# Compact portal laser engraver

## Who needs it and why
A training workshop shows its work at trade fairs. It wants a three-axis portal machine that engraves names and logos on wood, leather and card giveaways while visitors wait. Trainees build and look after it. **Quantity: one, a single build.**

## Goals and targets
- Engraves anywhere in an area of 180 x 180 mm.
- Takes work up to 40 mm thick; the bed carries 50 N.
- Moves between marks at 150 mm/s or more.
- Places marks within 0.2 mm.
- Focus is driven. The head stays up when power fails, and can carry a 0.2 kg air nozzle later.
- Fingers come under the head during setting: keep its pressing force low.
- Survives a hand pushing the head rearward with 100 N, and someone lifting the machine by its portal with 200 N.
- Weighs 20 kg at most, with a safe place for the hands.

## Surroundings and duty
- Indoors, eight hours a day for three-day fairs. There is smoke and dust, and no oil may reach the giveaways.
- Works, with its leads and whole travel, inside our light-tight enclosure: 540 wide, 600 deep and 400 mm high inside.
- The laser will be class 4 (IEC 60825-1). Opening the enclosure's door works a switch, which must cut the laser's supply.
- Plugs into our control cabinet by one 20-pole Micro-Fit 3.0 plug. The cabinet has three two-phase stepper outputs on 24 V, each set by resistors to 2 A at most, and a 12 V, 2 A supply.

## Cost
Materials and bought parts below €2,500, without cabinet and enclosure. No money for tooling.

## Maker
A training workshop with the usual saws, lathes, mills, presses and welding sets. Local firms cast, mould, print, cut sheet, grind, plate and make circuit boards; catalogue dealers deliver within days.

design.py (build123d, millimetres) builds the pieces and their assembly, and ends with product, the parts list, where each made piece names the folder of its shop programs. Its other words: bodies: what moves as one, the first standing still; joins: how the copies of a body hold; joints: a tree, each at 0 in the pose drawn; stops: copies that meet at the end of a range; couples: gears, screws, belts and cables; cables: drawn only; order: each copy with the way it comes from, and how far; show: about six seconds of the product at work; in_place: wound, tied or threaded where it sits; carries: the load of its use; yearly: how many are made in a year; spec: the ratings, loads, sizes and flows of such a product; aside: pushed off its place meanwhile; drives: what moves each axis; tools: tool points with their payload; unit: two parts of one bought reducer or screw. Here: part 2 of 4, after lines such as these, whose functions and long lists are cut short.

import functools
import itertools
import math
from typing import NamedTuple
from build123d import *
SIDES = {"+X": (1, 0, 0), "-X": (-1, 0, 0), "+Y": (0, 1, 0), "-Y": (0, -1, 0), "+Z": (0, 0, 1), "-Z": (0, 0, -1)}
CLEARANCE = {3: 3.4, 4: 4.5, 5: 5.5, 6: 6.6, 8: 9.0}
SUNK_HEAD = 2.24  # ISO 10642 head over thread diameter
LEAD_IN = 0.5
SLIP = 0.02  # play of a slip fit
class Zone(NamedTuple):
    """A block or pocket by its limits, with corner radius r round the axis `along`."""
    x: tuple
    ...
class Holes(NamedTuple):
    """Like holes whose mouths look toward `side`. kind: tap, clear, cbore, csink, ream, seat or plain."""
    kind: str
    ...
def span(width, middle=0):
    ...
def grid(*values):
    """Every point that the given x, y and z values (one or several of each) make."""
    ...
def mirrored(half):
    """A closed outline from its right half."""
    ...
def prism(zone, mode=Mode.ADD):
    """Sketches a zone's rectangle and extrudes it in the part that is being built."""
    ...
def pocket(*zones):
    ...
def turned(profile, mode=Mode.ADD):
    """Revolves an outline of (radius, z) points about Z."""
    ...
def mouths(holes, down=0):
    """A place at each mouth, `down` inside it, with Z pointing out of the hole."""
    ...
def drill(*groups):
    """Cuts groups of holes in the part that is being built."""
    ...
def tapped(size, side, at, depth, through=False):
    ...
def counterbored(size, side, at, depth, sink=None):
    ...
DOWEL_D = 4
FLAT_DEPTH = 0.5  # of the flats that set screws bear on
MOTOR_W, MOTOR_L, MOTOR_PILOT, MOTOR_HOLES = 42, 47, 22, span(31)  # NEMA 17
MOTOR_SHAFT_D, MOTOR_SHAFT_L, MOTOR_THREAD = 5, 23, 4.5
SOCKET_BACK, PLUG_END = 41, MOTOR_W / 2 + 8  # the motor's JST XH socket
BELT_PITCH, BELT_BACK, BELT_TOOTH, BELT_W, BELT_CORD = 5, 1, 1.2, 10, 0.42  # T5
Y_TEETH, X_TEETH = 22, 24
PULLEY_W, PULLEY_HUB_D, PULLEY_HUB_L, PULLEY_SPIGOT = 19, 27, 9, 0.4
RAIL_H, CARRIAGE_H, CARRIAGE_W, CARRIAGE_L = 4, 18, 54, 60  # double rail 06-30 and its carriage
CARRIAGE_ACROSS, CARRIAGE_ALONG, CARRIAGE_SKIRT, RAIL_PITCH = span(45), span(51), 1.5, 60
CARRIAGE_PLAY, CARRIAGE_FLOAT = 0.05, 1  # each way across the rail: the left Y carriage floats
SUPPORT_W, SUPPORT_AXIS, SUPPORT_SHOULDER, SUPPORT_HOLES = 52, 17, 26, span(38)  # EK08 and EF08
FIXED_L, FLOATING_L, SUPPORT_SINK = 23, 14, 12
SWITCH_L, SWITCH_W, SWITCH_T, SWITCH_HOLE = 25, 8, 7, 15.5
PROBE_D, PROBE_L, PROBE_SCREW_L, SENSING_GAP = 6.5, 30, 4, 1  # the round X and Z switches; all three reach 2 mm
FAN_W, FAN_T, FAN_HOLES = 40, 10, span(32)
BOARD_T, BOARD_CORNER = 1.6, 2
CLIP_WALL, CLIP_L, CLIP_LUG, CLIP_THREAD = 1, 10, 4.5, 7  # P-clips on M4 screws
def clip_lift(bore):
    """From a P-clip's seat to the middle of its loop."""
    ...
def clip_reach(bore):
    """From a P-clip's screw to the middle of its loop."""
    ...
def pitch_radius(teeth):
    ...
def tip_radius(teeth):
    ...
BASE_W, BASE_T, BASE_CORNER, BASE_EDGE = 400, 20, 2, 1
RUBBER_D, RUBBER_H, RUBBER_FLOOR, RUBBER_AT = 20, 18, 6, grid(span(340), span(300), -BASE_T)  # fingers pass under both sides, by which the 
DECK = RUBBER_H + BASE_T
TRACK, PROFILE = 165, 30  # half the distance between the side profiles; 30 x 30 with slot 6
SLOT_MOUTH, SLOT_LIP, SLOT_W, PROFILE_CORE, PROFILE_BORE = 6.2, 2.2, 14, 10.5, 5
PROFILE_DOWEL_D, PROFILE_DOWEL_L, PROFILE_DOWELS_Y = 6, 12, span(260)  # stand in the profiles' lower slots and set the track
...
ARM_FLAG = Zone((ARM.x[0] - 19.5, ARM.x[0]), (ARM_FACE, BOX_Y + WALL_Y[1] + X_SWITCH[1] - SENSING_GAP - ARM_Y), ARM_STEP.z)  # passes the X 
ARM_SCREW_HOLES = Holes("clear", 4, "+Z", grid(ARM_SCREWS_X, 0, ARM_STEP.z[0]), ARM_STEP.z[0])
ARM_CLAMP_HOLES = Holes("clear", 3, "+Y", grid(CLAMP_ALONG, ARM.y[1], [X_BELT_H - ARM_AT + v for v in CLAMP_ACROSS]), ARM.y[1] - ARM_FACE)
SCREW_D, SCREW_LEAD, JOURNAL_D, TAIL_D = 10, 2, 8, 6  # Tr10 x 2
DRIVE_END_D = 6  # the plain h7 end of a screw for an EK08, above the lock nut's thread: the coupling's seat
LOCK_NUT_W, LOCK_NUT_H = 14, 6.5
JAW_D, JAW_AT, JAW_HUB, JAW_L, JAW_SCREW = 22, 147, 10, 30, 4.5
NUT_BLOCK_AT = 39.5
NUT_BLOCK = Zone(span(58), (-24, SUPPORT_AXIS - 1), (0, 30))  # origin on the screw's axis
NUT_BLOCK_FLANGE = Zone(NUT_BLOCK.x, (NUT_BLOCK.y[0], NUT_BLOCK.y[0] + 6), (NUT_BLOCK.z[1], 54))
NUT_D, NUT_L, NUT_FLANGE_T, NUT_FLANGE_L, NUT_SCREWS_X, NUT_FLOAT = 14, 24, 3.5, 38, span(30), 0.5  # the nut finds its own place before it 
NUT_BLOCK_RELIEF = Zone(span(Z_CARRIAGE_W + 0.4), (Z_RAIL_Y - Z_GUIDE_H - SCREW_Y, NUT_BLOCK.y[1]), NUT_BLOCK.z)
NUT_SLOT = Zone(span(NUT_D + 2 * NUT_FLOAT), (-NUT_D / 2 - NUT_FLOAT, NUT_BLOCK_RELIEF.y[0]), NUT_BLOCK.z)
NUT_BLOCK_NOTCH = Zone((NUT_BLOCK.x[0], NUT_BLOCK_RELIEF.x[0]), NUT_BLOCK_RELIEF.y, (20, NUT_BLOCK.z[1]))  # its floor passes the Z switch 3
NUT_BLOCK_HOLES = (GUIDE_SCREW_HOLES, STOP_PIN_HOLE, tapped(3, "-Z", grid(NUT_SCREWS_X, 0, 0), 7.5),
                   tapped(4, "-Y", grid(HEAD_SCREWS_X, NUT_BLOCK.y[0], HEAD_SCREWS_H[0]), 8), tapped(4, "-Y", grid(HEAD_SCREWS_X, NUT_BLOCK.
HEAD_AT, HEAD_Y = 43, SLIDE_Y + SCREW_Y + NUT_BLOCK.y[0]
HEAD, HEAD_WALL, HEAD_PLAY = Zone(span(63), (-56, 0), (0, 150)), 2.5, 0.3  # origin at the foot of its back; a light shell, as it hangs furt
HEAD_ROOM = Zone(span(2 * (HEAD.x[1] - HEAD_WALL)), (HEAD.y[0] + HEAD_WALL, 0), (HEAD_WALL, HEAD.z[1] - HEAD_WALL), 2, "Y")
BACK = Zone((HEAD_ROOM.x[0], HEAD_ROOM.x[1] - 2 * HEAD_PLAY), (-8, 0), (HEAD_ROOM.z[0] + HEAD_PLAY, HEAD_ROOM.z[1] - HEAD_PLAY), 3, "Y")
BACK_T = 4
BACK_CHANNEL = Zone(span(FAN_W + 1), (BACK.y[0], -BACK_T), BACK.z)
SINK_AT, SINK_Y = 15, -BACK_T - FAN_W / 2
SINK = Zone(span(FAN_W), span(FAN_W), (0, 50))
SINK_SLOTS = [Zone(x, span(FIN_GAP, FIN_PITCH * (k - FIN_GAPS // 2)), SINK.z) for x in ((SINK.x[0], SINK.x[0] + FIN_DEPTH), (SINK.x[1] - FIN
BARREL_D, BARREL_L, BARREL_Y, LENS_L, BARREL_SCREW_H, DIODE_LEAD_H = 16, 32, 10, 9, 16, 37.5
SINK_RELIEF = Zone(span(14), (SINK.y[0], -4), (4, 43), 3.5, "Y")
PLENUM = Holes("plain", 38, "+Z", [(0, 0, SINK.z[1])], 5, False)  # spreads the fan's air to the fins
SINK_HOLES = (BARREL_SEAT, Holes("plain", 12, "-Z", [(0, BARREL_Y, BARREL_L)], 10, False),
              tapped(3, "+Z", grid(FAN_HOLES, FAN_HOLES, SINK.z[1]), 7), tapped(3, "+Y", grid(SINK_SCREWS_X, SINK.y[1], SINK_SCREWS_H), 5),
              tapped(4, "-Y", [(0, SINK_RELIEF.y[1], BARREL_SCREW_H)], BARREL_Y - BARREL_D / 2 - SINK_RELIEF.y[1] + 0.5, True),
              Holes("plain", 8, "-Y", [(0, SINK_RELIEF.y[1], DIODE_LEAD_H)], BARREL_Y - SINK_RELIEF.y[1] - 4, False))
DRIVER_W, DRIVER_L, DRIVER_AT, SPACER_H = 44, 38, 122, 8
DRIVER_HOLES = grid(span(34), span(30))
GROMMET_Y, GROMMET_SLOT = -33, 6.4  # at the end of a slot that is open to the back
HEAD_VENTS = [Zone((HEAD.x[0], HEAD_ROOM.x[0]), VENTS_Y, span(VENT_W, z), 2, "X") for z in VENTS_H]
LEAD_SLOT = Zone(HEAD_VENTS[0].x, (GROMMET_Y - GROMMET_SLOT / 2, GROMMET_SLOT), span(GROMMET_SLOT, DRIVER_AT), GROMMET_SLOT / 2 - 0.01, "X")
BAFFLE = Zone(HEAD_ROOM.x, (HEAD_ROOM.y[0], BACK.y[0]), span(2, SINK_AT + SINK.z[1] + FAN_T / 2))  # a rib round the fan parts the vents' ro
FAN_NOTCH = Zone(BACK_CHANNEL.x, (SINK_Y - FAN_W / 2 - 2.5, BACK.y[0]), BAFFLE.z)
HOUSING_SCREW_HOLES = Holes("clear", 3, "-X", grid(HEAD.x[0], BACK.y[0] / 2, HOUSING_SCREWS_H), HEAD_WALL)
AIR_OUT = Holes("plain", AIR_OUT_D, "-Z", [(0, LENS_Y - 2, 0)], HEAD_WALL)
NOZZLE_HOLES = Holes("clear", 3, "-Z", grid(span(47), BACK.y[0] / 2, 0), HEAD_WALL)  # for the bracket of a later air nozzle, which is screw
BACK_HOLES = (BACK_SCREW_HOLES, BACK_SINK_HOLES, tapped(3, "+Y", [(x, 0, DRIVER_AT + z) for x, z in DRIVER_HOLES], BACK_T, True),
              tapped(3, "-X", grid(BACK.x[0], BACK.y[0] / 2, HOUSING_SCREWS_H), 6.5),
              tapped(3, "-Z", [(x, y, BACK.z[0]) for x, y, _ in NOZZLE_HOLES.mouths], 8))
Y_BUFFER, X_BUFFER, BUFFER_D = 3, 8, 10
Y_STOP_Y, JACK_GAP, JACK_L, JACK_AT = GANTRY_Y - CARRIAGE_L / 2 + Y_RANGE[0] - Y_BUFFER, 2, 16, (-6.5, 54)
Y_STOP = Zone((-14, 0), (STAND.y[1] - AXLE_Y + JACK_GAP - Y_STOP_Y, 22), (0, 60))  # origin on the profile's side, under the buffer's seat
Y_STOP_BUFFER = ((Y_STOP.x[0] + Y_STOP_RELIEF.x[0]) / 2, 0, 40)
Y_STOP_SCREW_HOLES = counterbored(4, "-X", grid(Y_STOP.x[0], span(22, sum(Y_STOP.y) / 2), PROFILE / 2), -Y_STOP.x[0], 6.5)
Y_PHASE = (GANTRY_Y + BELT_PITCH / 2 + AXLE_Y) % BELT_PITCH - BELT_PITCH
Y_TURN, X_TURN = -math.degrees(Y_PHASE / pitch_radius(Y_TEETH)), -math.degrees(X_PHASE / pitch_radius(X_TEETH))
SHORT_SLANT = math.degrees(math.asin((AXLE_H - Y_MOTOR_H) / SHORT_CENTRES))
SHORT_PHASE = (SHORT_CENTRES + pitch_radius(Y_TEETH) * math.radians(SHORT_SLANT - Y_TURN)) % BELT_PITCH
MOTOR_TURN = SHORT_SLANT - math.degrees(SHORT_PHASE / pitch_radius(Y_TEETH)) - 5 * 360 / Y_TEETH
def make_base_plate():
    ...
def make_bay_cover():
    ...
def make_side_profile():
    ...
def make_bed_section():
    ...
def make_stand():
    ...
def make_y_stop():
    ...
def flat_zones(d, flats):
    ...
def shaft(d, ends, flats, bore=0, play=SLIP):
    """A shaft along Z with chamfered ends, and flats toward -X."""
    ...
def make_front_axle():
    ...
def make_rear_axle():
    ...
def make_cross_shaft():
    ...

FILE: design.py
def make_motor_angle():
    half, bend = MOTOR_W / 2, ANGLE_R + ANGLE_T
    with BuildPart() as angle:
        with BuildSketch(Plane.XZ):
            Polygon((0, 0), (0, Y_MOTOR_H + half), (-ANGLE_T, Y_MOTOR_H + half), (-ANGLE_T, ANGLE_T), (-ANGLE_FOOT, ANGLE_T), (-ANGLE_FOOT, 0), align=None)
        extrude(amount=half, both=True)
        fillet(angle.edges().filter_by(Axis.Y).sort_by_distance((0, 0, 0))[0], bend)
        fillet(angle.edges().filter_by(Axis.Y).sort_by_distance((-ANGLE_T, 0, ANGLE_T))[0], ANGLE_R)
        prism(Zone((-ANGLE_FOOT, -ANGLE_RELIEF), (half, ANGLE_TAIL), (0, ANGLE_T)))
        fillet(angle.edges().filter_by(Axis.X).group_by(Axis.Z)[-1] + angle.edges().filter_by(Axis.Z).group_by(Axis.Y)[-1], ANGLE_CORNER)
        with BuildSketch():
            with Locations(*ANGLE_SLOTS):
                SlotCenterToCenter(ANGLE_ADJUST, CLEARANCE[4], rotation=90)
        extrude(amount=ANGLE_T, mode=Mode.SUBTRACT)
        pocket(ANGLE_WINDOW._replace(x=(ANGLE_WINDOW.x[0], bend), z=(0, bend)), ANGLE_WINDOW._replace(x=(-bend, 0), along="X"))
        drill(Holes("plain", ANGLE_PILOT, "+X", [(0, 0, Y_MOTOR_H)], ANGLE_T), ANGLE_HOLES)
    return angle.part


def board(width, length, holes, pegs=()):
    with BuildPart() as part:
        with BuildSketch():
            RectangleRounded(width, length, BOARD_CORNER)
            with Locations(*holes):
                Circle(BOARD_HOLE / 2, mode=Mode.SUBTRACT)
            for peg in pegs:
                with Locations(peg):
                    Circle(PLUG_PEG_D / 2, mode=Mode.SUBTRACT)
        extrude(amount=BOARD_T)
    return part.part


def make_link_board():
    return board(LINK_BOARD_W, LINK_BOARD_L, LINK_BOARD_HOLES, PLUG_PEGS)


# ---------------------------------------------------------------- made pieces: gantry

def gantry_foot(back):
    channel, thread = drawer_seat(back)
    with BuildPart() as foot:
        prism(FOOT)
        pocket(FOOT_NOTCH, channel)
        drill(*FOOT_HOLES, thread)
    return foot.part


def make_right_foot():
    return gantry_foot(1)


def make_left_foot():
    return gantry_foot(-1)


def make_belt_drawer():
    with BuildPart() as drawer:
        prism(DRAWER)
        prism(DRAWER_FLANGE)
        pocket(*tooth_grooves(DRAWER))
        drill(DRAWER_SCREW_HOLE)
    return drawer.part


def make_belt_clamp():
    with BuildPart() as clamp:
        prism(CLAMP)
        pocket(*tooth_grooves(CLAMP))
        drill(CLAMP_TAPS)
    return clamp.part


def make_clamp_block():
    with BuildPart() as block:
        prism(BLOCK)
        pocket(BELT_SLOT, BLOCK_NOTCH)
        drill(*BLOCK_HOLES, BLOCK_RECESS, BLOCK_RELIEF)
    return block.part


def make_clamp_plate():
    with BuildPart() as plate:
        prism(PLATE)
        pocket(BELT_SLOT)
        drill(*PLATE_HOLES)
    return plate.part


def make_right_floor():
    with BuildPart() as floor:
        prism(RIGHT_FLOOR)
        drill(*RIGHT_FLOOR_HOLES)
    return floor.part


def make_right_front():
    with BuildPart() as wall:
        prism(RIGHT_WALL)
        prism(RIGHT_PAD)
        drill(*RIGHT_FRONT_HOLES)
    return wall.part


def make_right_rear():
    with BuildPart() as wall:
        prism(RIGHT_WALL)
        drill(*RIGHT_REAR_HOLES)
    return wall.part


def make_right_lid():
    with BuildPart() as lid:
        prism(RIGHT_LID)
        drill(*RIGHT_LID_HOLES)
    return lid.part


def make_left_floor():
    with BuildPart() as floor:
        prism(LEFT_FLOOR)
        pocket(LEFT_RELIEF, LEFT_GROOVE)
        drill(*LEFT_FLOOR_HOLES)
    return floor.part


def make_left_front():
    with BuildPart() as wall:
        prism(LEFT_FRONT)
        prism(LEFT_PAD)
        drill(*LEFT_FRONT_HOLES)
    return wall.part


def make_left_rear():
    with BuildPart() as wall:
        prism(LEFT_REAR)
        drill(*LEFT_REAR_HOLES)
    return wall.part


def make_left_lid():
    with BuildPart() as lid:
        prism(LEFT_LID)
        drill(LEFT_LID_SCREW_HOLES)
    return lid.part


def make_beam():
    with BuildPart() as beam:
        prism(BEAM)
        drill(*BEAM_HOLES)
    return beam.part


def make_cable_angle():
    with BuildPart() as angle:
        prism(CABLE_ANGLE)
        pocket(Zone(CABLE_ANGLE.x, (CABLE_ANGLE_T, CABLE_ANGLE.y[1]), (CABLE_ANGLE_T, CABLE_ANGLE.z[1])))
        drill(CABLE_ANGLE_HOLES, CABLE_ANGLE_TAP)
    return angle.part


def make_cable_tray():
    """A floor with a flange up for the beam's screws, and one down that stiffens and rounds its free edge."""
    t, back, (low, high) = TRAY_T, TRAY.y[1], TRAY.z
    with BuildPart() as tray:
        with BuildSketch(Plane.YZ.offset(TRAY.x[0])) as section:
            Polygon((0, 0), (back - t, 0), (back - t, low), (back, low), (back, t), (t, t), (t, high), (0, high), align=None)
            for corner, radius in (((0, 0), TRAY_R + t), ((t, t), TRAY_R), ((back - t, 0), TRAY_R), ((back, t), TRAY_R + t)):
                fillet(section.vertices().sort_by_distance((*corner, 0))[0], radius)
        extrude(amount=TRAY.x[1] - TRAY.x[0])
        tips = tray.edges().filter_by(Axis.Y).group_by(Axis.Z)
        fillet(tips[0] + tips[-1], TRAY_CORNER)
        drill(TRAY_SCREW_HOLES, TRAY_NUT_HOLES, TRAY_TIE_HOLES)
    return tray.part


def make_x_shaft():
    return shaft(X_SHAFT_D, X_SHAFT, X_SHAFT_FLATS)


def make_tensioner():
    with BuildPart() as slide:
        prism(TENSIONER)
        pocket(TENSIONER_SLOT)
        drill(*TENSIONER_HOLES)
    return slide.part


def make_idler_post():
    r, collar, edge = (POST_D - SLIP) / 2, POST_COLLAR_D / 2, POST_EDGE
    with BuildPart() as post:
        turned([(0, -POST_SPIGOT), (r - edge, -POST_SPIGOT), (r, edge - POST_SPIGOT), (r, 0), (collar, 0), (collar, POST_COLLAR_H), (r, POST_COLLAR_H), (r, POST_H - edge), (r - edge, POST_H), (0, POST_H)])
        Hole(POST_THREAD / 2)
    return post.part


# ---------------------------------------------------------------- made pieces: X slide, Z slide, head

def make_upright():
    with BuildPart() as upright:
        prism(UPRIGHT)
        pocket(UPRIGHT_STEP, Z_RAIL_SEAT)
        drill(*UPRIGHT_HOLES)
    return upright.part


def make_drip_tray():
    with BuildPart() as tray:
        prism(DRIP_TRAY)
        pocket(DRIP_ROOM)
        drill(DRIP_SCREW_HOLES)
    return tray.part


def make_motor_shelf():
    with BuildPart() as shelf:
        prism(SHELF)
        drill(*SHELF_HOLES)
    return shelf.part


def make_belt_bracket():
    with BuildPart() as bracket:
        prism(BRACKET)
        pocket(BRACKET_WINDOW)
        drill(*BRACKET_HOLES)
    return bracket.part


def make_belt_arm():
    with BuildPart() as arm:
        prism(ARM)
        pocket(ARM_STEP, ARM_TROUGH)
        prism(ARM_FLAG)
        drill(ARM_SCREW_HOLES, ARM_CLAMP_HOLES)
    return arm.part


def make_nut_block():
    with BuildPart() as block:
        prism(NUT_BLOCK)
        prism(NUT_BLOCK_FLANGE)
        pocket(NUT_BLOCK_RELIEF, NUT_SLOT, NUT_BLOCK_NOTCH)
        drill(*NUT_BLOCK_HOLES)
    return block.part


def make_head_housing():
    with BuildPart() as housing:
        prism(HEAD)
        pocket(HEAD_ROOM, *HEAD_VENTS, LEAD_SLOT)
        prism(BAFFLE)
        pocket(FAN_NOTCH)
        drill(HOUSING_SCREW_HOLES, AIR_OUT, NOZZLE_HOLES)
    return housing.part


def make_head_back():
    with BuildPart() as back:
        prism(BACK)
        pocket(BACK_CHANNEL)
        drill(*BACK_HOLES)
    return back.part


def make_heat_sink():
    with BuildPart() as sink:
        prism(SINK)
        pocket(*SINK_SLOTS, SINK_RELIEF)
        drill(*SINK_HOLES, PLENUM)
    return sink.part


def make_driver_board():
    return board(DRIVER_W, DRIVER_L, DRIVER_HOLES)


# ---------------------------------------------------------------- bought pieces: fasteners

def key_socket(across_flats, top, depth):
    with BuildSketch(Plane.XY.offset(top)) as hexagon:
        RegularPolygon(across_flats / 2, 6, major_radius=False)
    extrude(hexagon.sketch, -depth, mode=Mode.SUBTRACT)


def shank(d, length):
    tip = min(0.12 * d, 0.6)
    return [(0, -length), (d / 2 - tip, -length), (d / 2, tip - length)]


@functools.cache
def make_screw(name):
    """ISO 4762 cap, ISO 7380 button, ISO 10642 countersunk and ISO 4026 set screws."""
    standard, size = name.split(" M")
    d, length = map(float, size.split("x"))
    small_key = {3: 2, 4: 2.5, 5: 3}.get(d)
    with BuildPart() as screw:
        if standard == "ISO4762":
            head, key = {3: (5.5, 2.5), 4: (7, 3), 5: (8.5, 4), 6: (10, 5), 8: (13, 6)}[d]
            turned([*shank(d, length), (d / 2, 0), (head / 2, 0), (head / 2, 0.9 * d), (0.45 * head, d), (0, d)])
            key_socket(key, d, 0.55 * d)
        elif standard == "ISO7380":
            turned([*shank(d, length), (d / 2, 0), (0.95 * d, 0), (0.95 * d, 0.55 * d), (0, 0.55 * d)])
            fillet(screw.edges().filter_by(GeomType.CIRCLE).sort_by(Axis.Z)[-1], 0.47 * d)
            key_socket(small_key, 0.55 * d, 0.35 * d)
        elif standard == "ISO10642":
            turned([*shank(d, length), (d / 2, (1 - SUNK_HEAD) * d / 2), (SUNK_HEAD * d / 2, 0), (0, 0)])
            key_socket(small_key, 0, 0.44 * d)
        else:
            turned([*shank(d, length), (d / 2, 0), (0, 0)])
            key_socket(d / 2, 0, 0.45 * d)
    return screw.part


def make_ring(bore, outside, height):
    with BuildPart() as ring:
        with BuildSketch():
            Circle(outside / 2)
            Circle(bore / 2, mode=Mode.SUBTRACT)
        extrude(amount=height)
    return ring.part


def make_dowel(length, d=DOWEL_D):
    with BuildPart() as dowel:
        Cylinder(d / 2, length, align=(Align.CENTER, Align.CENTER, Align.MIN))
        chamfer(dowel.edges().filter_by(GeomType.CIRCLE), d / 10)
    return dowel.part


KEEPER_D, KEEPER_T, KEEPER_L = 12, 1, 7


def make_keeper_screw():
    """With its captive washer, on whose underside the origin lies."""
    with BuildPart() as screw:
        turned([(0, 0), (KEEPER_D / 2, 0), (KEEPER_D / 2, KEEPER_T), (0, KEEPER_T)])
        with Locations((0, 0, KEEPER_T)):
            add(make_screw(f"ISO7380 M4x{KEEPER_L + KEEPER_T}"))
    return screw.part


def make_clinch_nut():
    with BuildPart() as nut:
        turned([(2, -0.9), (CLINCH_D / 2, -0.9), (CLINCH_D / 2, 0), (3.95, 0), (3.95, 2), (2, 2)])
    return nut.part


class Pillar(NamedTuple):
    """A hexagon standoff with a stud below and a thread in its top."""
    thread: int
    across: float
    height: float
    stud: float
    depth: float


SPACER, PILLAR = Pillar(3, 5.5, SPACER_H, BACK_T, 5), Pillar(4, 7, LOOP_POST_L, 6, 8)


def pillar_tap(size):
    return tapped(size.thread, "+Z", [(0, 0, size.height)], size.depth)


def make_pillar(size):
    with BuildPart() as pillar:
        with BuildSketch():
            RegularPolygon(size.across / 2, 6, major_radius=False)
        extrude(amount=size.height)
        turned([*shank(size.thread, size.stud), (size.thread / 2, 0), (0, 0)])
        drill(pillar_tap(size))
    return pillar.part


NUT_NECK, NUT_DEPTH = 0.6, 7.2  # a slot nut's limits under the profile's face


def make_slot_nut(thread):
    """For slot 6, with a sprung ball that keeps it where it is put; origin on the profile's face, the slot along Y."""
    ball = 2
    with BuildPart() as nut:
        with BuildSketch(Plane.XZ):
            Polygon(*mirrored([(0, -NUT_DEPTH), (4.2, -NUT_DEPTH), (6.2, -5.2), (6.2, -SLOT_LIP), (2.95, -SLOT_LIP), (2.95, -NUT_NECK), (0, -NUT_NECK)]), align=None)
        extrude(amount=7.5, both=True)
        with Locations((0, 5, ball - (PROFILE - PROFILE_CORE) / 2)):
            Sphere(ball)
        Hole(thread / 2)
    return nut.part


def make_buffer(d, height):
    with BuildPart() as buffer:
        turned([(0, 0), (d / 2, 0), (0.42 * d, -height), (0, -height)])
    return buffer.part


RUBBER_HOLE = counterbored(4, "-Z", [(0, 0, -RUBBER_H)], RUBBER_H, RUBBER_H - RUBBER_FLOOR)


def make_rubber_foot():
    with BuildPart() as foot:
        add(make_buffer(RUBBER_D, RUBBER_H))
        drill(RUBBER_HOLE)
    return foot.part


def make_cable_clip(bore):
    """A P-clip; origin under its screw, with the loop toward -X and the leads along Y."""
    lift, reach = clip_lift(bore), clip_reach(bore)
    with BuildPart() as clip:
        with BuildSketch(Plane.XZ):
            Polygon((-reach, 0), (CLIP_LUG, 0), (CLIP_LUG, 2 * CLIP_WALL), (-reach, 2 * CLIP_WALL), align=None)
            with Locations((-reach, lift)):
                Circle(lift)
                Circle(bore / 2, mode=Mode.SUBTRACT)
        extrude(amount=CLIP_L / 2, both=True)
        Hole(CLEARANCE[4] / 2)
    return clip.part


# ---------------------------------------------------------------- bought pieces: bearings and guides

def make_bearing(bore, inner_ring, outside, width, collar=None):
    """Inner and outer ring of a ball bearing; a collar (diameter, from, to) is its snap ring or flange."""
    a, b, edge = inner_ring / 2, inner_ring / 2 + 0.3, 0.3

    def balls(r, play):
        """The row of balls, drawn as a ridge that holds one ring in the other."""
        low, high = span(width / 3 + 2 * play, width / 2)
        return [(r, low), (r + 1, low), (r + 1, high), (r, high)] if collar else []

    with BuildPart() as inner:
        turned([(bore / 2 + edge, 0), (a, 0), *balls(a, 0), (a, width), (bore / 2 + edge, width), (bore / 2, width - edge), (bore / 2, edge)])
    with BuildPart() as outer:
        turned([(b, 0), (outside / 2 - edge, 0), (outside / 2, edge), (outside / 2, width - edge), (outside / 2 - edge, width), (b, width), *balls(b, 0.05)[::-1]])
        if collar:
            d, low, high = collar
            turned([(outside / 2 - edge, low), (d / 2, low), (d / 2, high), (outside / 2 - edge, high)])
    return inner.part, outer.part


RAIL_SINK = 1.8


def rail_holes(along):
    return Holes("clear", 4, "+Z", grid(0, along, RAIL_H - RAIL_SINK), RAIL_H - RAIL_SINK)


def make_rail(ends, holes):
    """Double rail with two square ribs, along Y."""
    with BuildPart() as rail:
        with BuildSketch(Plane.XZ.offset(-ends[0])):
            Polygon(*mirrored([(0, 0), (13.5, 0), (13.5, 3.4), (15, 5), (17.5, 5), (17.5, 10), (12.5, 10), (12.5, 7), (9.5, RAIL_H), (0, RAIL_H)]), align=None)
        extrude(amount=ends[0] - ends[1])
        drill(rail_holes(holes), Holes("plain", 8, "+Z", grid(0, holes, RAIL_H), RAIL_SINK, False))
    return rail.part


CARRIAGE_TAPS = tapped(4, "+Z", grid(CARRIAGE_ACROSS, CARRIAGE_ALONG, CARRIAGE_H), CARRIAGE_H - CARRIAGE_SKIRT, True)

CARRIAGE_BOLT_HOLES = counterbored(3, "-Z", grid(CARRIAGE_ACROSS, CARRIAGE_ALONG, CARRIAGE_SKIRT), CARRIAGE_H - CARRIAGE_SKIRT, 3.2)


def make_carriage(holes, play=CARRIAGE_PLAY):
    """A plate on four polymer-lined housings, with `play` each way across the rail."""
    under, half, housing, inside, outside = 14.6, CARRIAGE_W / 2, 19, 12.5 - play, 17.5 + play
    with BuildPart() as carriage:
        with BuildSketch(Plane.XZ):
            Polygon(*mirrored([(0, under), (10, under), (10, 7.6), (inside, 7.6), (inside, 10.05), (outside, 10.05), (outside, 4.95), (16, 4.95), (16, CARRIAGE_SKIRT), (half, CARRIAGE_SKIRT), (half, CARRIAGE_H), (0, CARRIAGE_H)]), align=None)
        extrude(amount=CARRIAGE_L / 2, both=True)
        pocket(Zone(span(CARRIAGE_W), span(CARRIAGE_L - 2 * housing), (0, under)))
        drill(holes)
    return carriage.part


Z_RAIL_SCREW_HOLES = counterbored(3, "-Y", grid(0, -Z_RAIL_H, Z_RAIL_HOLES), Z_RAIL_H, Z_RAIL_SINK)
Z_CARRIAGE_TAPS = tapped(3, "-Y", grid(Z_CARRIAGE_ACROSS, -Z_GUIDE_H, Z_CARRIAGE_ALONG), 3)


def z_rail_outline(play):
    """The rail's section with its two ball tracks; its seat lies on y = 0."""
    half, top = Z_RAIL_W / 2 + play, -Z_RAIL_H - play
    return mirrored([(0, top), (half, top), (half, -6), (half - 1, -5), (half, -4), (half, 0), (0, 0)])


def make_z_rail():
    with BuildPart() as rail:
        with BuildSketch():
            Polygon(*z_rail_outline(0), align=None)
        extrude(amount=Z_RAIL_L / 2, both=True)
        drill(Z_RAIL_SCREW_HOLES)
    return rail.part


def make_z_carriage():
    with BuildPart() as carriage:
        with BuildSketch():
            with Locations((0, -(Z_GUIDE_H + Z_CARRIAGE_GAP) / 2)):
                Rectangle(Z_CARRIAGE_W, Z_GUIDE_H - Z_CARRIAGE_GAP)
            Polygon(*z_rail_outline(SLIP), align=None, mode=Mode.SUBTRACT)
        extrude(amount=Z_CARRIAGE_L / 2, both=True)
        drill(Z_CARRIAGE_TAPS)
    return carriage.part


def support_holes(length):
    return counterbored(6, "-Y", grid(SUPPORT_HOLES, SUPPORT_AXIS - SUPPORT_SHOULDER, length / 2), SUPPORT_SHOULDER, SUPPORT_SINK)


def make_support(length, journal):
    """Housing and inner rings of a screw support; origin on the axis, at its underside."""
    shoulder, nose, r = SUPPORT_AXIS - SUPPORT_SHOULDER, SUPPORT_AXIS - 32, journal / 2 + 2

    def race(play):
        return [(r + play, 0), (r + play, 3 - play), (r + 3 + play, 3 - play), (r + 3 + play, length - 3 + play), (r + play, length - 3 + play), (r + play, length)]

    with BuildPart() as housing:
        with BuildSketch():
            Polygon(*mirrored([(0, nose), (10.5, nose), (12.5, nose + 2), (12.5, shoulder), (SUPPORT_W / 2, shoulder), (SUPPORT_W / 2, SUPPORT_AXIS), (0, SUPPORT_AXIS)]), align=None)
        extrude(amount=length)
        turned([(0, 0), *race(0.05), (0, length)], Mode.SUBTRACT)
        drill(support_holes(length))
    with BuildPart() as rings:
        turned([(journal / 2, 0), *race(0), (journal / 2, length)])
    return housing.part, rings.part


LOCK_NUT_AT = FIXED_AT + FIXED_L
SCREW_TOP = JAW_AT + JAW_HUB - 1


def make_lead_screw():
    """Origin level with the foot of the upright."""
    with BuildPart() as screw:
        turned([(0, 1), (TAIL_D / 2 - LEAD_IN, 1), (TAIL_D / 2, 1 + LEAD_IN), (TAIL_D / 2, FLOATING_L), (SCREW_D / 2, FLOATING_L), (SCREW_D / 2, FIXED_AT),
                (JOURNAL_D / 2, FIXED_AT), (JOURNAL_D / 2, JAW_AT - LEAD_IN), (JOURNAL_D / 2 - LEAD_IN, JAW_AT),
                (DRIVE_END_D / 2, JAW_AT), (DRIVE_END_D / 2, SCREW_TOP - LEAD_IN), (DRIVE_END_D / 2 - LEAD_IN, SCREW_TOP), (0, SCREW_TOP)])
        pocket(*flat_zones(DRIVE_END_D, [span(SMALL_FLAT_L, JAW_AT + JAW_SCREW)]))
    return screw.part


NUT_SCREW_HOLES = Holes("plain", 3 + 2 * NUT_FLOAT, "-Z", grid(NUT_SCREWS_X, 0, -NUT_FLANGE_T), NUT_FLANGE_T)


def make_lead_nut():
    """Origin on top of its flange, which is cut to the body's width."""
    top = NUT_L - NUT_FLANGE_T
    with BuildPart() as nut:
        prism(Zone(span(NUT_FLANGE_L), span(NUT_D + 0.2), (-NUT_FLANGE_T, 0), 5.5))
        turned([(0, 0), (NUT_D / 2, 0), (NUT_D / 2, top - LEAD_IN), (NUT_D / 2 - LEAD_IN, top), (0, top)])
        Hole(SCREW_D / 2 + 0.04)
        drill(NUT_SCREW_HOLES)
    return nut.part


def make_lock_nut():
    with BuildPart() as nut:
        turned([(0, 0), (6, 0), (6, 1), (0, 1)])
        prism(Zone(span(LOCK_NUT_W), span(LOCK_NUT_W), (0.5, LOCK_NUT_H), 1))
        Hole(JOURNAL_D / 2)
    return nut.part


# ---------------------------------------------------------------- bought pieces: drives

MOTOR_TAPS = tapped(3, "+Z", grid(MOTOR_HOLES, MOTOR_HOLES, 0), MOTOR_THREAD)
SOCKET = Zone(span(12.4), (MOTOR_W / 2 - 2, MOTOR_W / 2 + 4), span(5.8, -SOCKET_BACK))
SOCKET_KEY = Zone(span(4), (MOTOR_W / 2, MOTOR_W / 2 + 4), (SOCKET.z[1], SOCKET.z[1] + 0.8))


def make_motor():
    """The case; the shaft points along +Z."""
    cap = 9
    with BuildPart() as motor:
        for low, high, corner in ((-MOTOR_L, cap - MOTOR_L, 3.5), (cap - MOTOR_L, -cap, 5.5), (-cap, 0, 3.5)):
            with BuildSketch(Plane.XY.offset(low)):
                chamfer(Rectangle(MOTOR_W, MOTOR_W).vertices(), corner)
            extrude(amount=high - low)
        chamfer(motor.faces().sort_by(Axis.Z)[0].edges(), 0.6)
        turned([(0, 0), (MOTOR_PILOT / 2, 0), (MOTOR_PILOT / 2, 1.7), (MOTOR_PILOT / 2 - 0.3, 2), (0, 2)])
        turned([(0, 2), (2.55, 2), (2.55, -8.95), (11.1, -8.95), (11.1, -38.05), (2.55, -38.05), (2.55, -MOTOR_L), (0, -MOTOR_L)], Mode.SUBTRACT)
        prism(Zone(span(14.8), (MOTOR_W / 2, SOCKET.y[1]), span(9, -SOCKET_BACK)))
        pocket(SOCKET, SOCKET_KEY)
        drill(MOTOR_TAPS, Holes("plain", 5.6, "-Z", grid(MOTOR_HOLES, MOTOR_HOLES, -MOTOR_L), 1, False))
    return motor.part


def make_rotor():
    r = MOTOR_SHAFT_D / 2
    with BuildPart() as rotor:
        turned([(0, 1 - MOTOR_L), (r, 1 - MOTOR_L), (r, -38), (11, -38), (11, -9), (r, -9), (r, MOTOR_SHAFT_L - 0.3), (r - 0.3, MOTOR_SHAFT_L), (0, MOTOR_SHAFT_L)])
        pocket(Zone((-r, FLAT_DEPTH - r), span(2 * r), (3, MOTOR_SHAFT_L)))
    return rotor.part


def make_motor_plug():
    with BuildPart() as plug:
        prism(SOCKET._replace(x=(SOCKET.x[0] - 0.02, SOCKET.x[1] + 0.02), y=(SOCKET.y[0], PLUG_END)))
        prism(SOCKET_KEY)
    return plug.part


def radial(size, outside, bore, heights):
    """Tapped holes for set screws, from -X."""
    return tapped(size, "-X", grid(-outside / 2, 0, heights), (outside - bore) / 2 + FLAT_DEPTH * 2, True)


def toothed_wheel(teeth):
    """The flanged, toothed part of a T5 pulley, about the middle of its belt."""
    r, half = tip_radius(teeth), PULLEY_W / 2
    with BuildSketch() as rim:
        Circle(r)
        with PolarLocations(r, teeth, start_angle=90):
            Polygon((-1.4, -1), (0.2, -1.62), (0.2, 1.62), (-1.4, 1), align=None, mode=Mode.SUBTRACT)
    extrude(rim.sketch, half - 1, both=True)
    for way in (1, -1):
        turned([(0, way * (half - 1)), (r + 0.8, way * (half - 1)), (r + 2.5, way * (half - 0.6)), (r + 2.5, way * half), (0, way * half)])


PULLEY_TAP = radial(4, PULLEY_HUB_D, AXLE_D, HUB_SCREW)
MOTOR_PULLEY_TAP = radial(4, 2 * tip_radius(Y_TEETH), MOTOR_SHAFT_D, MOTOR_PULLEY_SCREW)
X_PULLEY_TAP = radial(3, PULLEY_HUB_D, X_SHAFT_D, X_HUB_SCREW)
SLEEVE_SCREW_HOLES = counterbored(4, "+Y", grid(-SLEEVE_OFF, SLEEVE_D / 2, SLEEVE_SCREWS), SLEEVE_D / 2, SLEEVE_D / 2 - SLEEVE_SEAT)
SLEEVE_TAPS = tapped(4, "+Y", grid(-SLEEVE_OFF, -SLEEVE_SLIT / 2, SLEEVE_SCREWS), SLEEVE_D / 2 - 3, True)
X_SLEEVE_TAPS = (radial(3, X_SLEEVE_D, X_SHAFT_D, X_SLEEVE_SCREWS[0]), radial(3, X_SLEEVE_D, MOTOR_SHAFT_D, X_SLEEVE_SCREWS[1]))
JAW_TAPS = {bore: radial(4, JAW_D, bore, JAW_SCREW) for bore in (DRIVE_END_D, MOTOR_SHAFT_D)}


def make_pulley(teeth, bore, hub, tap, spigot=0):
    """The hub lies toward -Z; the spigots bear on inner rings."""
    half = PULLEY_W / 2
    with BuildPart() as pulley:
        toothed_wheel(teeth)
        turned([(0, -half), (PULLEY_HUB_D / 2, -half), (PULLEY_HUB_D / 2, 0.3 - half - hub), (PULLEY_HUB_D / 2 - 0.3, -half - hub), (0, -half - hub)])
        if spigot:
            turned([(0, half + spigot), (10, half + spigot), (10, -half - hub - spigot), (0, -half - hub - spigot)])
        Hole(bore / 2)
        drill(tap)
    return pulley.part


def make_idler():
    """Bored for two 608 bearings."""
    bore = (IDLER_BEARING_D + SLIP) / 2
    with BuildPart() as idler:
        toothed_wheel(X_TEETH)
        turned([(0, -PULLEY_W / 2), (11.5, -PULLEY_W / 2), (bore, LEAD_IN - PULLEY_W / 2), (bore, IDLER_BEARING_W), (9.5, IDLER_BEARING_W), (9.5, PULLEY_W / 2), (0, PULLEY_W / 2)], Mode.SUBTRACT)
    return idler.part


def make_belt(teeth, centres, width, phase):
    """A T5 belt round wheels at the origin and at +X; a tooth stands `phase` along its +Y run."""
    r, tip, wrap = pitch_radius(teeth), tip_radius(teeth), teeth * BELT_PITCH / 2
    tooth, places = ((-1.35, 0), (-0.9, -BELT_TOOTH), (0.9, -BELT_TOOTH), (1.35, 0)), []
    for k in range(round(2 * (centres + wrap) / BELT_PITCH)):
        back, s = divmod((phase + k * BELT_PITCH) % (2 * (centres + wrap)), centres + wrap)
        half_way = Pos(centres, 0) * Rot(0, 0, 180) if back else Location()
        places.append(half_way * Pos(min(s, centres), 0) * Rot(0, 0, -math.degrees(max(s - centres, 0) / r)) * Pos(0, tip))
    with BuildPart() as belt:
        with BuildSketch():
            with Locations((centres / 2, 0)):
                SlotCenterToCenter(centres, 2 * (tip + BELT_BACK))
            Polygon(*((place * Pos(corner)).position for place in places for corner in tooth), align=None, mode=Mode.SUBTRACT)
        extrude(amount=width / 2, both=True)
    return belt.part


def make_shaft_coupling():
    """Slit along one side and across its middle, so that each half clamps its own shaft."""
    with BuildPart() as sleeve:
        Cylinder(SLEEVE_D / 2, SLEEVE_L)
        Hole(AXLE_D / 2)
        chamfer(sleeve.edges().filter_by(GeomType.CIRCLE), LEAD_IN)
        pocket(Zone((-SLEEVE_D / 2, 0), span(SLEEVE_SLIT), span(SLEEVE_L)), Zone((-SLEEVE_D / 2, 0), span(SLEEVE_D), span(SLEEVE_SLIT)))
        drill(SLEEVE_SCREW_HOLES, SLEEVE_TAPS)
    return sleeve.part


def make_x_coupling():
    low, high = X_SLEEVE
    with BuildPart() as sleeve:
        turned([(X_SHAFT_D / 2, low), (X_SLEEVE_D / 2, low), (X_SLEEVE_D / 2, high), (MOTOR_SHAFT_D / 2, high), (MOTOR_SHAFT_D / 2, X_SLEEVE_STEP), (X_SHAFT_D / 2, X_SLEEVE_STEP)])
        chamfer(sleeve.edges().group_by(Axis.Z)[0] + sleeve.edges().group_by(Axis.Z)[-1], 0.3)
        drill(*X_SLEEVE_TAPS)
    return sleeve.part


def jaws(start, angle, count, low, high):
    """Sectors of the jaw coupling's ring."""
    with BuildPart(mode=Mode.PRIVATE) as sector:
        with BuildSketch(Plane.XZ):
            Polygon((5, low), (JAW_D / 2, low), (JAW_D / 2, high), (5, high), align=None)
        revolve(axis=Axis.Z, revolution_arc=angle)
    with PolarLocations(0, count, start_angle=start - angle / 2):
        add(sector.part)


def make_jaw_hub(bore):
    with BuildPart() as hub:
        turned([(bore / 2, 0), (JAW_D / 2 - 0.3, 0), (JAW_D / 2, 0.3), (JAW_D / 2, JAW_HUB), (bore / 2, JAW_HUB)])
        jaws(0, 50, 2, JAW_HUB, JAW_L - JAW_HUB - 1)
        drill(JAW_TAPS[bore])
    return hub.part


def make_spider():
    with BuildPart() as spider:
        turned([(3, JAW_HUB), (5, JAW_HUB), (5, JAW_L - JAW_HUB), (3, JAW_L - JAW_HUB)])
        jaws(45, 40, 4, JAW_HUB, JAW_L - JAW_HUB)
    return spider.part


# ---------------------------------------------------------------- bought pieces: electrics

SWITCH_SCREW_HOLE = counterbored(3, "+Z", [(0, 0, SWITCH_T)], SWITCH_T, 3.2)


def make_home_switch():
    """Inductive; it senses at its +Y end."""
    with BuildPart() as switch:
        prism(Zone(span(SWITCH_W), (SWITCH_HOLE - SWITCH_L, SWITCH_HOLE), (0, SWITCH_T), 1))
        drill(SWITCH_SCREW_HOLE)
    return switch.part


def make_round_switch():
    """Inductive; it senses at its end on the origin."""
    with BuildPart() as switch:
        turned([(0, 0), (PROBE_D / 2 - 0.3, 0), (PROBE_D / 2, 0.3), (PROBE_D / 2, PROBE_L), (0, PROBE_L)])
    return switch.part


def make_grommet():
    """Its groove takes the housing's wall; it grips the laser's lead."""
    bore, neck, rim, lip, wall = 1.9, GROMMET_SLOT / 2 + 0.1, 5, 1.5, HEAD_WALL
    with BuildPart() as grommet:
        turned([(bore, -lip), (rim, -lip), (rim, 0), (neck, 0), (neck, wall), (rim, wall), (rim, wall + lip), (bore, wall + lip)])
    return grommet.part


def make_diode_barrel():
    r = BARREL_D / 2
    with BuildPart() as barrel:
        turned([(0, BARREL_L), (r - LEAD_IN, BARREL_L), (r, BARREL_L - LEAD_IN), (r, 0), (5, 0), (5, -3), (7, -3), (7, -LENS_L), (3, -LENS_L), (3, 2 - LENS_L), (0, 2 - LENS_L)])
        with BuildSketch(Plane.XY.offset(-3)):
            with PolarLocations(7, 16):
                Circle(0.5)
        extrude(amount=3 - LENS_L, mode=Mode.SUBTRACT)
    return barrel.part


FAN_SCREW_HOLES = Holes("clear", 3, "+Z", grid(FAN_HOLES, FAN_HOLES, FAN_T), FAN_T)


def make_fan_frame():
    with BuildPart() as frame:
        prism(Zone(span(FAN_W), span(FAN_W), (0, FAN_T), 3))
        Hole(19)
        with BuildSketch():
            Circle(9)
            with PolarLocations(14, 4, start_angle=45):
                Rectangle(12, 2)
        extrude(amount=1.5)
        turned([(0, 1.5), (1.5, 1.5), (1.5, 4), (6, 4), (6, 7), (0, 7)])
        drill(FAN_SCREW_HOLES)
    return frame.part


def make_fan_rotor():
    with BuildPart() as rotor:
        turned([(0, 9.5), (9, 9.5), (9, 2), (1.55, 2), (1.55, 3.95), (6.05, 3.95), (6.05, 7.05), (0, 7.05)])
        with PolarLocations(13, 7):
            with Locations((0, 0, 5.8)):
                Box(9.6, 8, 0.8, rotation=(40, 0, 0))
    return rotor.part


# ---------------------------------------------------------------- places

def at(x, y, height):
    """A point of the machine, its height taken from the deck."""
    return (x, y, DECK + height)


def facing(point, side, x=None):
    """A place whose Z looks toward a side."""
    return Plane(point, x_dir=x and SIDES[x], z_dir=SIDES[side]).location


def heads(holes, *places):
    """Where the screws of these holes sit, for each place of their piece."""
    return [place * mouth for place in places for mouth in mouths(holes, holes.sink)]


def set_screw(place, height, shaft_d, length):
    """A set screw whose tip bears on the flat of a shaft."""
    return place * facing((FLAT_DEPTH - shaft_d / 2 - length, 0, height), "-X")


FLIP, ABOUT = Rot(180, 0, 0), Rot(0, 0, 180)
HANDS = (Location(), ABOUT)  # right and left
AT_BASE = Pos(at(0, 0, 0))
AT_COVER = Pos(at(0, 0, -BASE_T - COVER_T))
AT_LINK_BOARD = AT_COVER * Pos(*LINK_BOARD_AT, STANDOFF_H)
AT_BEDS = [Pos(at(x, -BASE_W / 2, 0)) for x in BED_X]
AT_Y_RAILS = [Pos(at(x, 0, PROFILE)) for x in (TRACK, -TRACK)]
CORNERS = [(way * TRACK, y, way > 0) for y in (-AXLE_Y, AXLE_Y) for way in (1, -1)]  # front right, front left, rear right, rear left
AT_STANDS = [Pos(at(x, y, 0)) * HANDS[not right] for x, y, right in CORNERS]
AT_Y_STOPS = [Pos(at(x - PROFILE / 2, Y_STOP_Y, 0)) for x in (TRACK, -TRACK)]


def across(x, y, height, turn, outward=True):
    """The place of a wheel or shaft whose axis runs across the machine."""
    return facing(at(x, y, height), "+X", "+Y") * Rot(0, 0, turn) * (Location() if outward else FLIP)


AT_AXLES = [across(x, y, AXLE_H, Y_TURN, right) for x, y, right in CORNERS]
AT_BEARINGS = [axle * place for axle in AT_AXLES for place in (Pos(0, 0, STAND.x[0] + BEARING_W) * FLIP, Pos(0, 0, STAND.x[1] - BEARING_W))]
AT_CROSS_SHAFT = across(0, AXLE_Y, AXLE_H, Y_TURN)
AT_SLEEVES = [AT_CROSS_SHAFT * Pos(0, 0, x) for x in (SLEEVE_X, -SLEEVE_X)]
AT_PULLEYS = [*AT_AXLES, across(SHAFT_PULLEY_X, AXLE_Y, AXLE_H, Y_TURN, False)]
AT_ANGLE = Pos(at(Y_MOTOR_X, Y_MOTOR_Y, 0))
AT_MOTOR_PULLEY = across(MOTOR_PULLEY_X, Y_MOTOR_Y, Y_MOTOR_H, MOTOR_TURN)

AT_FEET = [Pos(at(x, GANTRY_Y, FOOT_AT)) * hand for x, hand in zip((TRACK, -TRACK), HANDS)]
AT_DRAWERS = [Pos(at(x, GANTRY_Y, FOOT_AT + FOOT.z[1] + CLAMP_PROUD)) for x in (TRACK, -TRACK)]
AT_RIGHT, AT_LEFT = Pos(at(RIGHT_X, BOX_Y, RIGHT_AT)), Pos(at(LEFT_X, BOX_Y, LEFT_AT))
AT_RIGHT_FRONT, AT_RIGHT_REAR = (AT_RIGHT * Pos(0, y, RIGHT_FLOOR.z[1]) for y in WALL_Y)
AT_LEFT_FRONT, AT_LEFT_REAR = (AT_LEFT * Pos(0, y, 0) for y in WALL_Y)
AT_RIGHT_LID, AT_LEFT_LID = Pos(at(RIGHT_X, BOX_Y, X_MOTOR_H - LID_T)), AT_LEFT * Pos(0, 0, LEFT_WALL_H)
AT_BEAM = Pos(at(0, BEAM_Y, BEAM_H))
AT_X_RAIL = AT_BEAM * facing((0, 0, 0), "-Y", "-Z")
AT_X_CARRIAGE = AT_X_RAIL * Pos(0, SLIDE_X, 0)
AT_X_DRIVE = Pos(at(X_DRIVE_X, X_BELT_Y, X_BELT_H)) * Rot(0, 0, X_TURN + 180)
AT_X_BELT = Pos(at(X_IDLER_X, X_BELT_Y, X_BELT_H))
AT_TENSIONER = AT_LEFT * Pos(*IDLER_IN_BOX, LEFT_FLOOR.z[1])

AT_UPRIGHT = Pos(at(SLIDE_X, SLIDE_Y, SLIDE_H))
AT_AXIS = AT_UPRIGHT * Pos(0, SCREW_Y, 0)
AT_FIXED, AT_SHELF = AT_AXIS * Pos(0, 0, FIXED_AT), AT_AXIS * Pos(0, 0, UPRIGHT.z[1] - LID_T)
AT_JAW = AT_AXIS * Rot(0, 0, 90)
AT_LOWER_HUB, AT_UPPER_HUB = AT_AXIS * Pos(0, 0, JAW_AT), AT_JAW * Pos(0, 0, JAW_AT + JAW_L) * FLIP
AT_Z_RAIL = AT_UPRIGHT * Pos(0, Z_RAIL_Y, Z_RAIL_AT)
AT_ARM = Pos(at(SLIDE_X, ARM_Y, ARM_AT))
AT_NUT_BLOCK = AT_AXIS * Pos(0, 0, NUT_BLOCK_AT)
AT_HEAD = Pos(at(SLIDE_X, HEAD_Y, HEAD_AT))
AT_SINK = AT_HEAD * Pos(0, SINK_Y, SINK_AT)
AT_BARREL = AT_SINK * Pos(0, BARREL_Y, 0)
AT_FAN = AT_SINK * Pos(0, 0, SINK.z[1])
AT_DRIVER = AT_HEAD * facing((0, -BACK_T - SPACER_H, DRIVER_AT), "-Y", "+X")

AT_MOTORS = [facing(at(Y_MOTOR_X, Y_MOTOR_Y, Y_MOTOR_H), "-X", "+Z"), facing(at(X_DRIVE_X, X_BELT_Y, X_MOTOR_H), "-Z", "-X"), AT_AXIS * facing((0, 0, UPRIGHT.z[1]), "-Z", "-X")]
AT_ROTORS = [AT_MOTOR_PULLEY * Pos(0, 0, Y_MOTOR_X - MOTOR_PULLEY_X) * FLIP, AT_X_DRIVE * Pos(0, 0, X_MOTOR_H - X_BELT_H) * FLIP, AT_JAW * Pos(0, 0, UPRIGHT.z[1]) * FLIP]
Y_SWITCH_Y = 137
AT_Y_SWITCH = facing(at(-TRACK - PROFILE / 2, Y_SWITCH_Y, PROFILE / 2), "-X", "-Y")
AT_X_SWITCH = AT_LEFT_REAR * facing(X_SWITCH, "+Y", "+X")
AT_Z_SWITCH = AT_UPRIGHT * facing((Z_SWITCH_X, UPRIGHT.y[0], Z_SWITCH_H), "+Y", "+X")

AT_TROUGH = Pos(at(*TROUGH_AT, 0)) * Rot(0, 0, 90)
AT_CABLE_ANGLE = AT_LEFT_REAR * Pos(CABLE_ANGLE_AT)
AT_TRAY = Pos(at(0, BEAM_Y + BEAM_T, TRAY_H))
AT_LOOP_POST = AT_UPRIGHT * facing(LOOP_POST, "+Y", "+Z")
AT_BUNDLE_CLIPS = [AT_BASE * Pos(BASE_CLIP_TAP.mouths[0]), AT_CABLE_ANGLE * Pos(CABLE_ANGLE_TAP.mouths[0])]
AT_LOOP_CLIPS = [*(AT_TRAY * facing((x, y, TRAY_T), "+Z", "-Y") for x, y, _ in TRAY_NUT_HOLES.mouths), AT_LOOP_POST * Pos(0, 0, LOOP_POST_L)]
AT_LEAD_CLIPS = [AT_RIGHT_REAR * facing(RIGHT_CLIP_TAP.mouths[0], "+Y", "-X"), AT_UPRIGHT * facing(BACK_CLIP, "+Y", "+X"), AT_UPRIGHT * facing(SIDE_CLIP, "-X", "-Z")]

# Set screws, the idler's screw and the X belt clamp's screws go in with medium threadlocker
SCREWS = {
    "Profile screw": "ISO4762 M5x20", "Bed screw": "ISO4762 M8x20", "Stand screw": "ISO4762 M4x12", "Rail screw": "ISO7380 M4x10", "Angle screw": "ISO7380 M4x10",
    "Cover screw": "ISO7380 M3x8", "Link board screw": "ISO7380 M3x5", "Rubber foot screw": "ISO4762 M4x12", "Y motor screw": "ISO4762 M3x6", "Motor screw": "ISO4762 M3x10",
    "Pulley set screw": "ISO4026 M4x6", "Coupling screw": "ISO4762 M4x12", "X set screw": "ISO4026 M3x4", "Jaw set screw": "ISO4026 M4x6", "Stop screw": "ISO4762 M4x16", "Jack screw": f"ISO4026 M4x{JACK_L}",
    "Foot screw": "ISO4762 M4x30", "Drawer screw": "ISO10642 M4x12", "Right stack screw": "ISO10642 M4x30", "Left stack screw": "ISO4762 M4x20", "Right wall screw": "ISO10642 M4x12",
    "Left wall screw": "ISO4762 M4x12", "Beam screw": "ISO4762 M4x12", "Lid screw": "ISO4762 M4x12", "Post screw": "ISO10642 M5x16", "Idler screw": "ISO7380 M5x8",
    "Tension screw": "ISO4762 M3x16", "Lock screw": "ISO7380 M4x16", "Carriage screw": "ISO4762 M3x25", "Bracket screw": "ISO4762 M4x16", "Arm screw": "ISO4762 M4x25", "Clamp screw": "ISO4762 M3x16",
    "Shelf screw": "ISO4762 M4x12", "Support screw": "ISO4762 M6x25", "Z rail screw": "ISO4762 M3x10", "Guide screw": "ISO4762 M3x20", "Nut screw": "ISO4762 M3x10",
    "Head screw": "ISO4762 M4x10", "Sink screw": "ISO10642 M3x8", "Barrel set screw": "ISO4026 M4x8", "Fan screw": "ISO4762 M3x16", "Driver screw": "ISO7380 M3x6",
    "Housing screw": "ISO7380 M3x8", "Y switch screw": "ISO4762 M3x12", "X switch screw": f"ISO4026 M3x{PROBE_SCREW_L}", "Z switch screw": f"ISO4026 M3x{PROBE_SCREW_L}",
    "Trough screw": "ISO10642 M3x8", "Cable angle screw": "ISO7380 M4x12", "Tray screw": "ISO7380 M3x8", "Clip screw": "ISO7380 M4x8", "Drip tray screw": "ISO7380 M3x12",
}


def screws(name, places):
    return [place * make_screw(SCREWS[name]) for place in places]


def copies(piece, places):
    return [place * piece for place in places]


if __name__ == "__main__":
    stand_inner, stand_outer = make_bearing(AXLE_D, 22, BEARING_D, BEARING_W, (SNAP_RING_D, *SNAP_RING))
    idler_inner, idler_outer = make_bearing(POST_D, 12.5, IDLER_BEARING_D, IDLER_BEARING_W)
    floor_inner, floor_outer = make_bearing(X_SHAFT_D, 10.6, FLOOR_BEARING_D, RIGHT_FLOOR.z[1], (FLOOR_FLANGE_D, 0, FLOOR_FLANGE_T))
    fixed_housing, fixed_rings = make_support(FIXED_L, JOURNAL_D)
    floating_housing, floating_ring = make_support(FLOATING_L, TAIL_D)
    idler_bearings = [AT_X_BELT * Pos(0, 0, z) for z in (-IDLER_BEARING_W, 0)]
    floor_bearing = AT_RIGHT * Pos(*DRIVE_IN_BOX, -FLOOR_FLANGE_T)
    on_feet = [place * Pos(0, 0, FOOT.z[1]) for place in AT_FEET]
    stack_pins = [[Pos((place * mouth).position) for mouth in mouths(FOOT_DOWEL_HOLES, FOOT_DOWEL_HOLES.depth)] for place in AT_FEET]
    side_nuts = [place * facing((way * PROFILE / 2, y, PROFILE / 2), side, "+Z") for way, side in ((1, "+X"), (-1, "-X")) for place in AT_STANDS for y in STAND_SCREWS_Y]
    stop_nuts = [place * facing((0, y, z), "-X", "+Z") for place in AT_Y_STOPS for _, y, z in Y_STOP_SCREW_HOLES.mouths]
    rubber_feet = [AT_BASE * Pos(p) for p in RUBBER_AT]
    y_buffers = [*(place * facing(Y_STOP_BUFFER, "-Y") for place in AT_Y_STOPS), *(facing(at(way * (TRACK + STAND.x[1] - CHEEK_T / 2), AXLE_Y + STAND.y[0], AXLE_H), "+Y") for way in (1, -1))]
    assembly = Compound(children=[
        AT_BASE * make_base_plate(),  # Base plate-1
        *copies(make_rubber_foot(), rubber_feet),  # Rubber foot
        *screws("Rubber foot screw", heads(RUBBER_HOLE, *rubber_feet)),  # Rubber foot screw
        *copies(make_dowel(PROFILE_DOWEL_L, PROFILE_DOWEL_D), [AT_BASE * mouth for mouth in mouths(BASE_DOWEL_HOLES, BASE_DOWEL_HOLES.depth)]),  # Profile dowel
        *copies(make_side_profile(), [place * Pos(0, 0, -PROFILE / 2) for place in AT_Y_RAILS]),  # Side profile
        *copies(make_slot_nut(5), [AT_BASE * Pos(x, y, 0) * FLIP for x, y, _ in BASE_PROFILE_HOLES.mouths]),  # Slot nut M5
        *screws("Profile screw", heads(BASE_PROFILE_HOLES, AT_BASE)),  # Profile screw
        *copies(make_bed_section(), AT_BEDS),  # Bed section
        *screws("Bed screw", heads(BED_HOLES, *AT_BEDS)),  # Bed screw
        *copies(make_slot_nut(4), side_nuts + [rail * Pos(0, y, 0) for rail in AT_Y_RAILS for y in Y_RAIL_HOLES] + stop_nuts),  # Slot nut M4
        AT_Y_SWITCH * Rot(0, 0, 90) * make_slot_nut(3),  # Slot nut M3-1
        *copies(make_rail(span(Y_RAIL_L), Y_RAIL_HOLES), AT_Y_RAILS),  # Y rail
        AT_Y_RAILS[0] * Pos(0, GANTRY_Y, 0) * make_carriage(CARRIAGE_TAPS),  # Y carriage-1
        AT_Y_RAILS[1] * Pos(0, GANTRY_Y, 0) * make_carriage(CARRIAGE_TAPS, CARRIAGE_FLOAT),  # Floating carriage-1
        *screws("Rail screw", heads(rail_holes(Y_RAIL_HOLES), *AT_Y_RAILS) + heads(rail_holes(X_RAIL_HOLES), AT_X_RAIL)),  # Rail screw
        *copies(make_stand(), AT_STANDS),  # Stand
        *screws("Stand screw", heads(STAND_OUTER_HOLES, *AT_STANDS) + heads(STAND_INNER_HOLES, *AT_STANDS)),  # Stand screw
        *copies(stand_outer, AT_BEARINGS),  # Stand bearing outer
        *copies(stand_inner, AT_BEARINGS),  # Stand bearing inner
        *copies(make_front_axle(), AT_AXLES[:2]),  # Front axle
        *copies(make_rear_axle(), AT_AXLES[2:]),  # Rear axle
        AT_CROSS_SHAFT * make_cross_shaft(),  # Cross shaft-1
        *copies(make_shaft_coupling(), AT_SLEEVES),  # Shaft coupling
        *screws("Coupling screw", heads(SLEEVE_SCREW_HOLES, *AT_SLEEVES)),  # Coupling screw
        *copies(make_pulley(Y_TEETH, AXLE_D, PULLEY_HUB_L, PULLEY_TAP, PULLEY_SPIGOT), AT_PULLEYS),  # Y pulley
        AT_MOTOR_PULLEY * make_pulley(Y_TEETH, MOTOR_SHAFT_D, PULLEY_HUB_L, MOTOR_PULLEY_TAP),  # Motor pulley-1
        *screws("Pulley set screw", [*(set_screw(place, HUB_SCREW, AXLE_D, 6) for place in AT_PULLEYS), set_screw(AT_MOTOR_PULLEY, MOTOR_PULLEY_SCREW, MOTOR_SHAFT_D, 6)]),  # Pulley set screw
        *copies(make_belt(Y_TEETH, 2 * AXLE_Y, BELT_W, Y_PHASE), [across(x, -AXLE_Y, AXLE_H, 0) for x in (TRACK, -TRACK)]),  # Y belt
        across((SHAFT_PULLEY_X + MOTOR_PULLEY_X) / 2, Y_MOTOR_Y, Y_MOTOR_H, SHORT_SLANT) * make_belt(Y_TEETH, SHORT_CENTRES, SHORT_BELT_W, SHORT_PHASE),  # Motor belt-1
        AT_ANGLE * make_motor_angle(),  # Motor angle-1
        *screws("Angle screw", [place * Pos(0, 0, ANGLE_T) for place in heads(BASE_ANGLE_TAPS, AT_BASE)]),  # Angle screw
        *copies(make_motor(), AT_MOTORS),  # Motor
        *copies(make_rotor(), AT_ROTORS),  # Rotor
        *copies(make_motor_plug(), AT_MOTORS),  # Motor plug
        *screws("Y motor screw", heads(ANGLE_HOLES, AT_ANGLE)),  # Y motor screw
        *copies(make_y_stop(), AT_Y_STOPS),  # Y stop
        *screws("Stop screw", heads(Y_STOP_SCREW_HOLES, *AT_Y_STOPS)),  # Stop screw
        *screws("Jack screw", [place * facing((JACK_AT[0], Y_STOP.y[0] - JACK_GAP + JACK_L, JACK_AT[1]), "+Y") for place in AT_Y_STOPS]),  # Jack screw
        *copies(make_buffer(BUFFER_D, Y_BUFFER), y_buffers),  # Y buffer
        AT_COVER * make_bay_cover(),  # Bay cover-1

        *screws("Cover screw", [place * Pos(0, 0, COVER_T) for place in heads(BASE_COVER_TAPS, AT_BASE)]),  # Cover screw
        *copies(make_ring(3, STANDOFF_D, STANDOFF_H), [AT_LINK_BOARD * Pos(x, y, -STANDOFF_H) for x, y in LINK_BOARD_HOLES]),  # Standoff
        AT_LINK_BOARD * make_link_board(),  # Link board-1
        *screws("Link board screw", [AT_LINK_BOARD * Pos(x, y, BOARD_T) for x, y in LINK_BOARD_HOLES]),  # Link board screw
        *copies(make_keeper_screw(), heads(BASE_KEEPER_TAPS, AT_BASE)),  # Keeper screw

        AT_FEET[0] * make_right_foot(),  # Right foot-1
        AT_FEET[1] * make_left_foot(),  # Left foot-1
        *screws("Foot screw", heads(FOOT_SCREW_HOLES, *AT_FEET)),  # Foot screw
        *copies(make_buffer(BUFFER_D, X_BUFFER), [place * facing((FOOT.x[0], 0, FOOT.z[1] - BUFFER_D / 2 - 0.5), "+X") for place in AT_FEET]),  # X buffer
        *copies(make_belt_drawer(), AT_DRAWERS),  # Belt drawer
        *screws("Drawer screw", heads(DRAWER_SCREW_HOLE, *AT_DRAWERS)),  # Drawer screw
        *copies(make_dowel(30), stack_pins[0]),  # Right dowel
        *copies(make_dowel(24), stack_pins[1]),  # Left dowel
        on_feet[0] * make_clamp_block(),  # Clamp block-1
        on_feet[1] * make_clamp_plate(),  # Clamp plate-1
        AT_RIGHT * make_right_floor(),  # Right floor-1
        AT_RIGHT_FRONT * make_right_front(),  # Right front-1
        AT_RIGHT_REAR * make_right_rear(),  # Right rear-1
        AT_RIGHT_LID * make_right_lid(),  # Right lid-1
        *screws("Right wall screw", heads(RIGHT_WALL_SCREW_HOLES, AT_RIGHT)),  # Right wall screw
        *screws("Right stack screw", heads(RIGHT_STACK_HOLES, AT_RIGHT)),  # Right stack screw
        AT_LEFT * make_left_floor(),  # Left floor-1
        AT_LEFT_FRONT * make_left_front(),  # Left front-1
        AT_LEFT_REAR * make_left_rear(),  # Left rear-1
        AT_LEFT_LID * make_left_lid(),  # Left lid-1
        *screws("Left wall screw", heads(LEFT_FRONT_SCREW_HOLES, AT_LEFT_FRONT) + heads(LEFT_REAR_SCREW_HOLES, AT_LEFT_REAR)),  # Left wall screw
        *screws("Left stack screw", heads(LEFT_STACK_HOLES, AT_LEFT)),  # Left stack screw
        *screws("Lid screw", heads(RIGHT_LID_SCREW_HOLES, AT_RIGHT_LID) + heads(LEFT_LID_SCREW_HOLES, AT_LEFT_LID)),  # Lid screw
        AT_BEAM * make_beam(),  # Beam-1
        *copies(make_dowel(12), [AT_BEAM * facing((x, -6, 0), "+Y") for x in BEAM_ENDS]),  # Beam dowel
        *screws("Beam screw", heads(BEAM_SCREW_HOLES, AT_BEAM)),  # Beam screw
        AT_X_RAIL * make_rail(X_RAIL, X_RAIL_HOLES),  # X rail-1
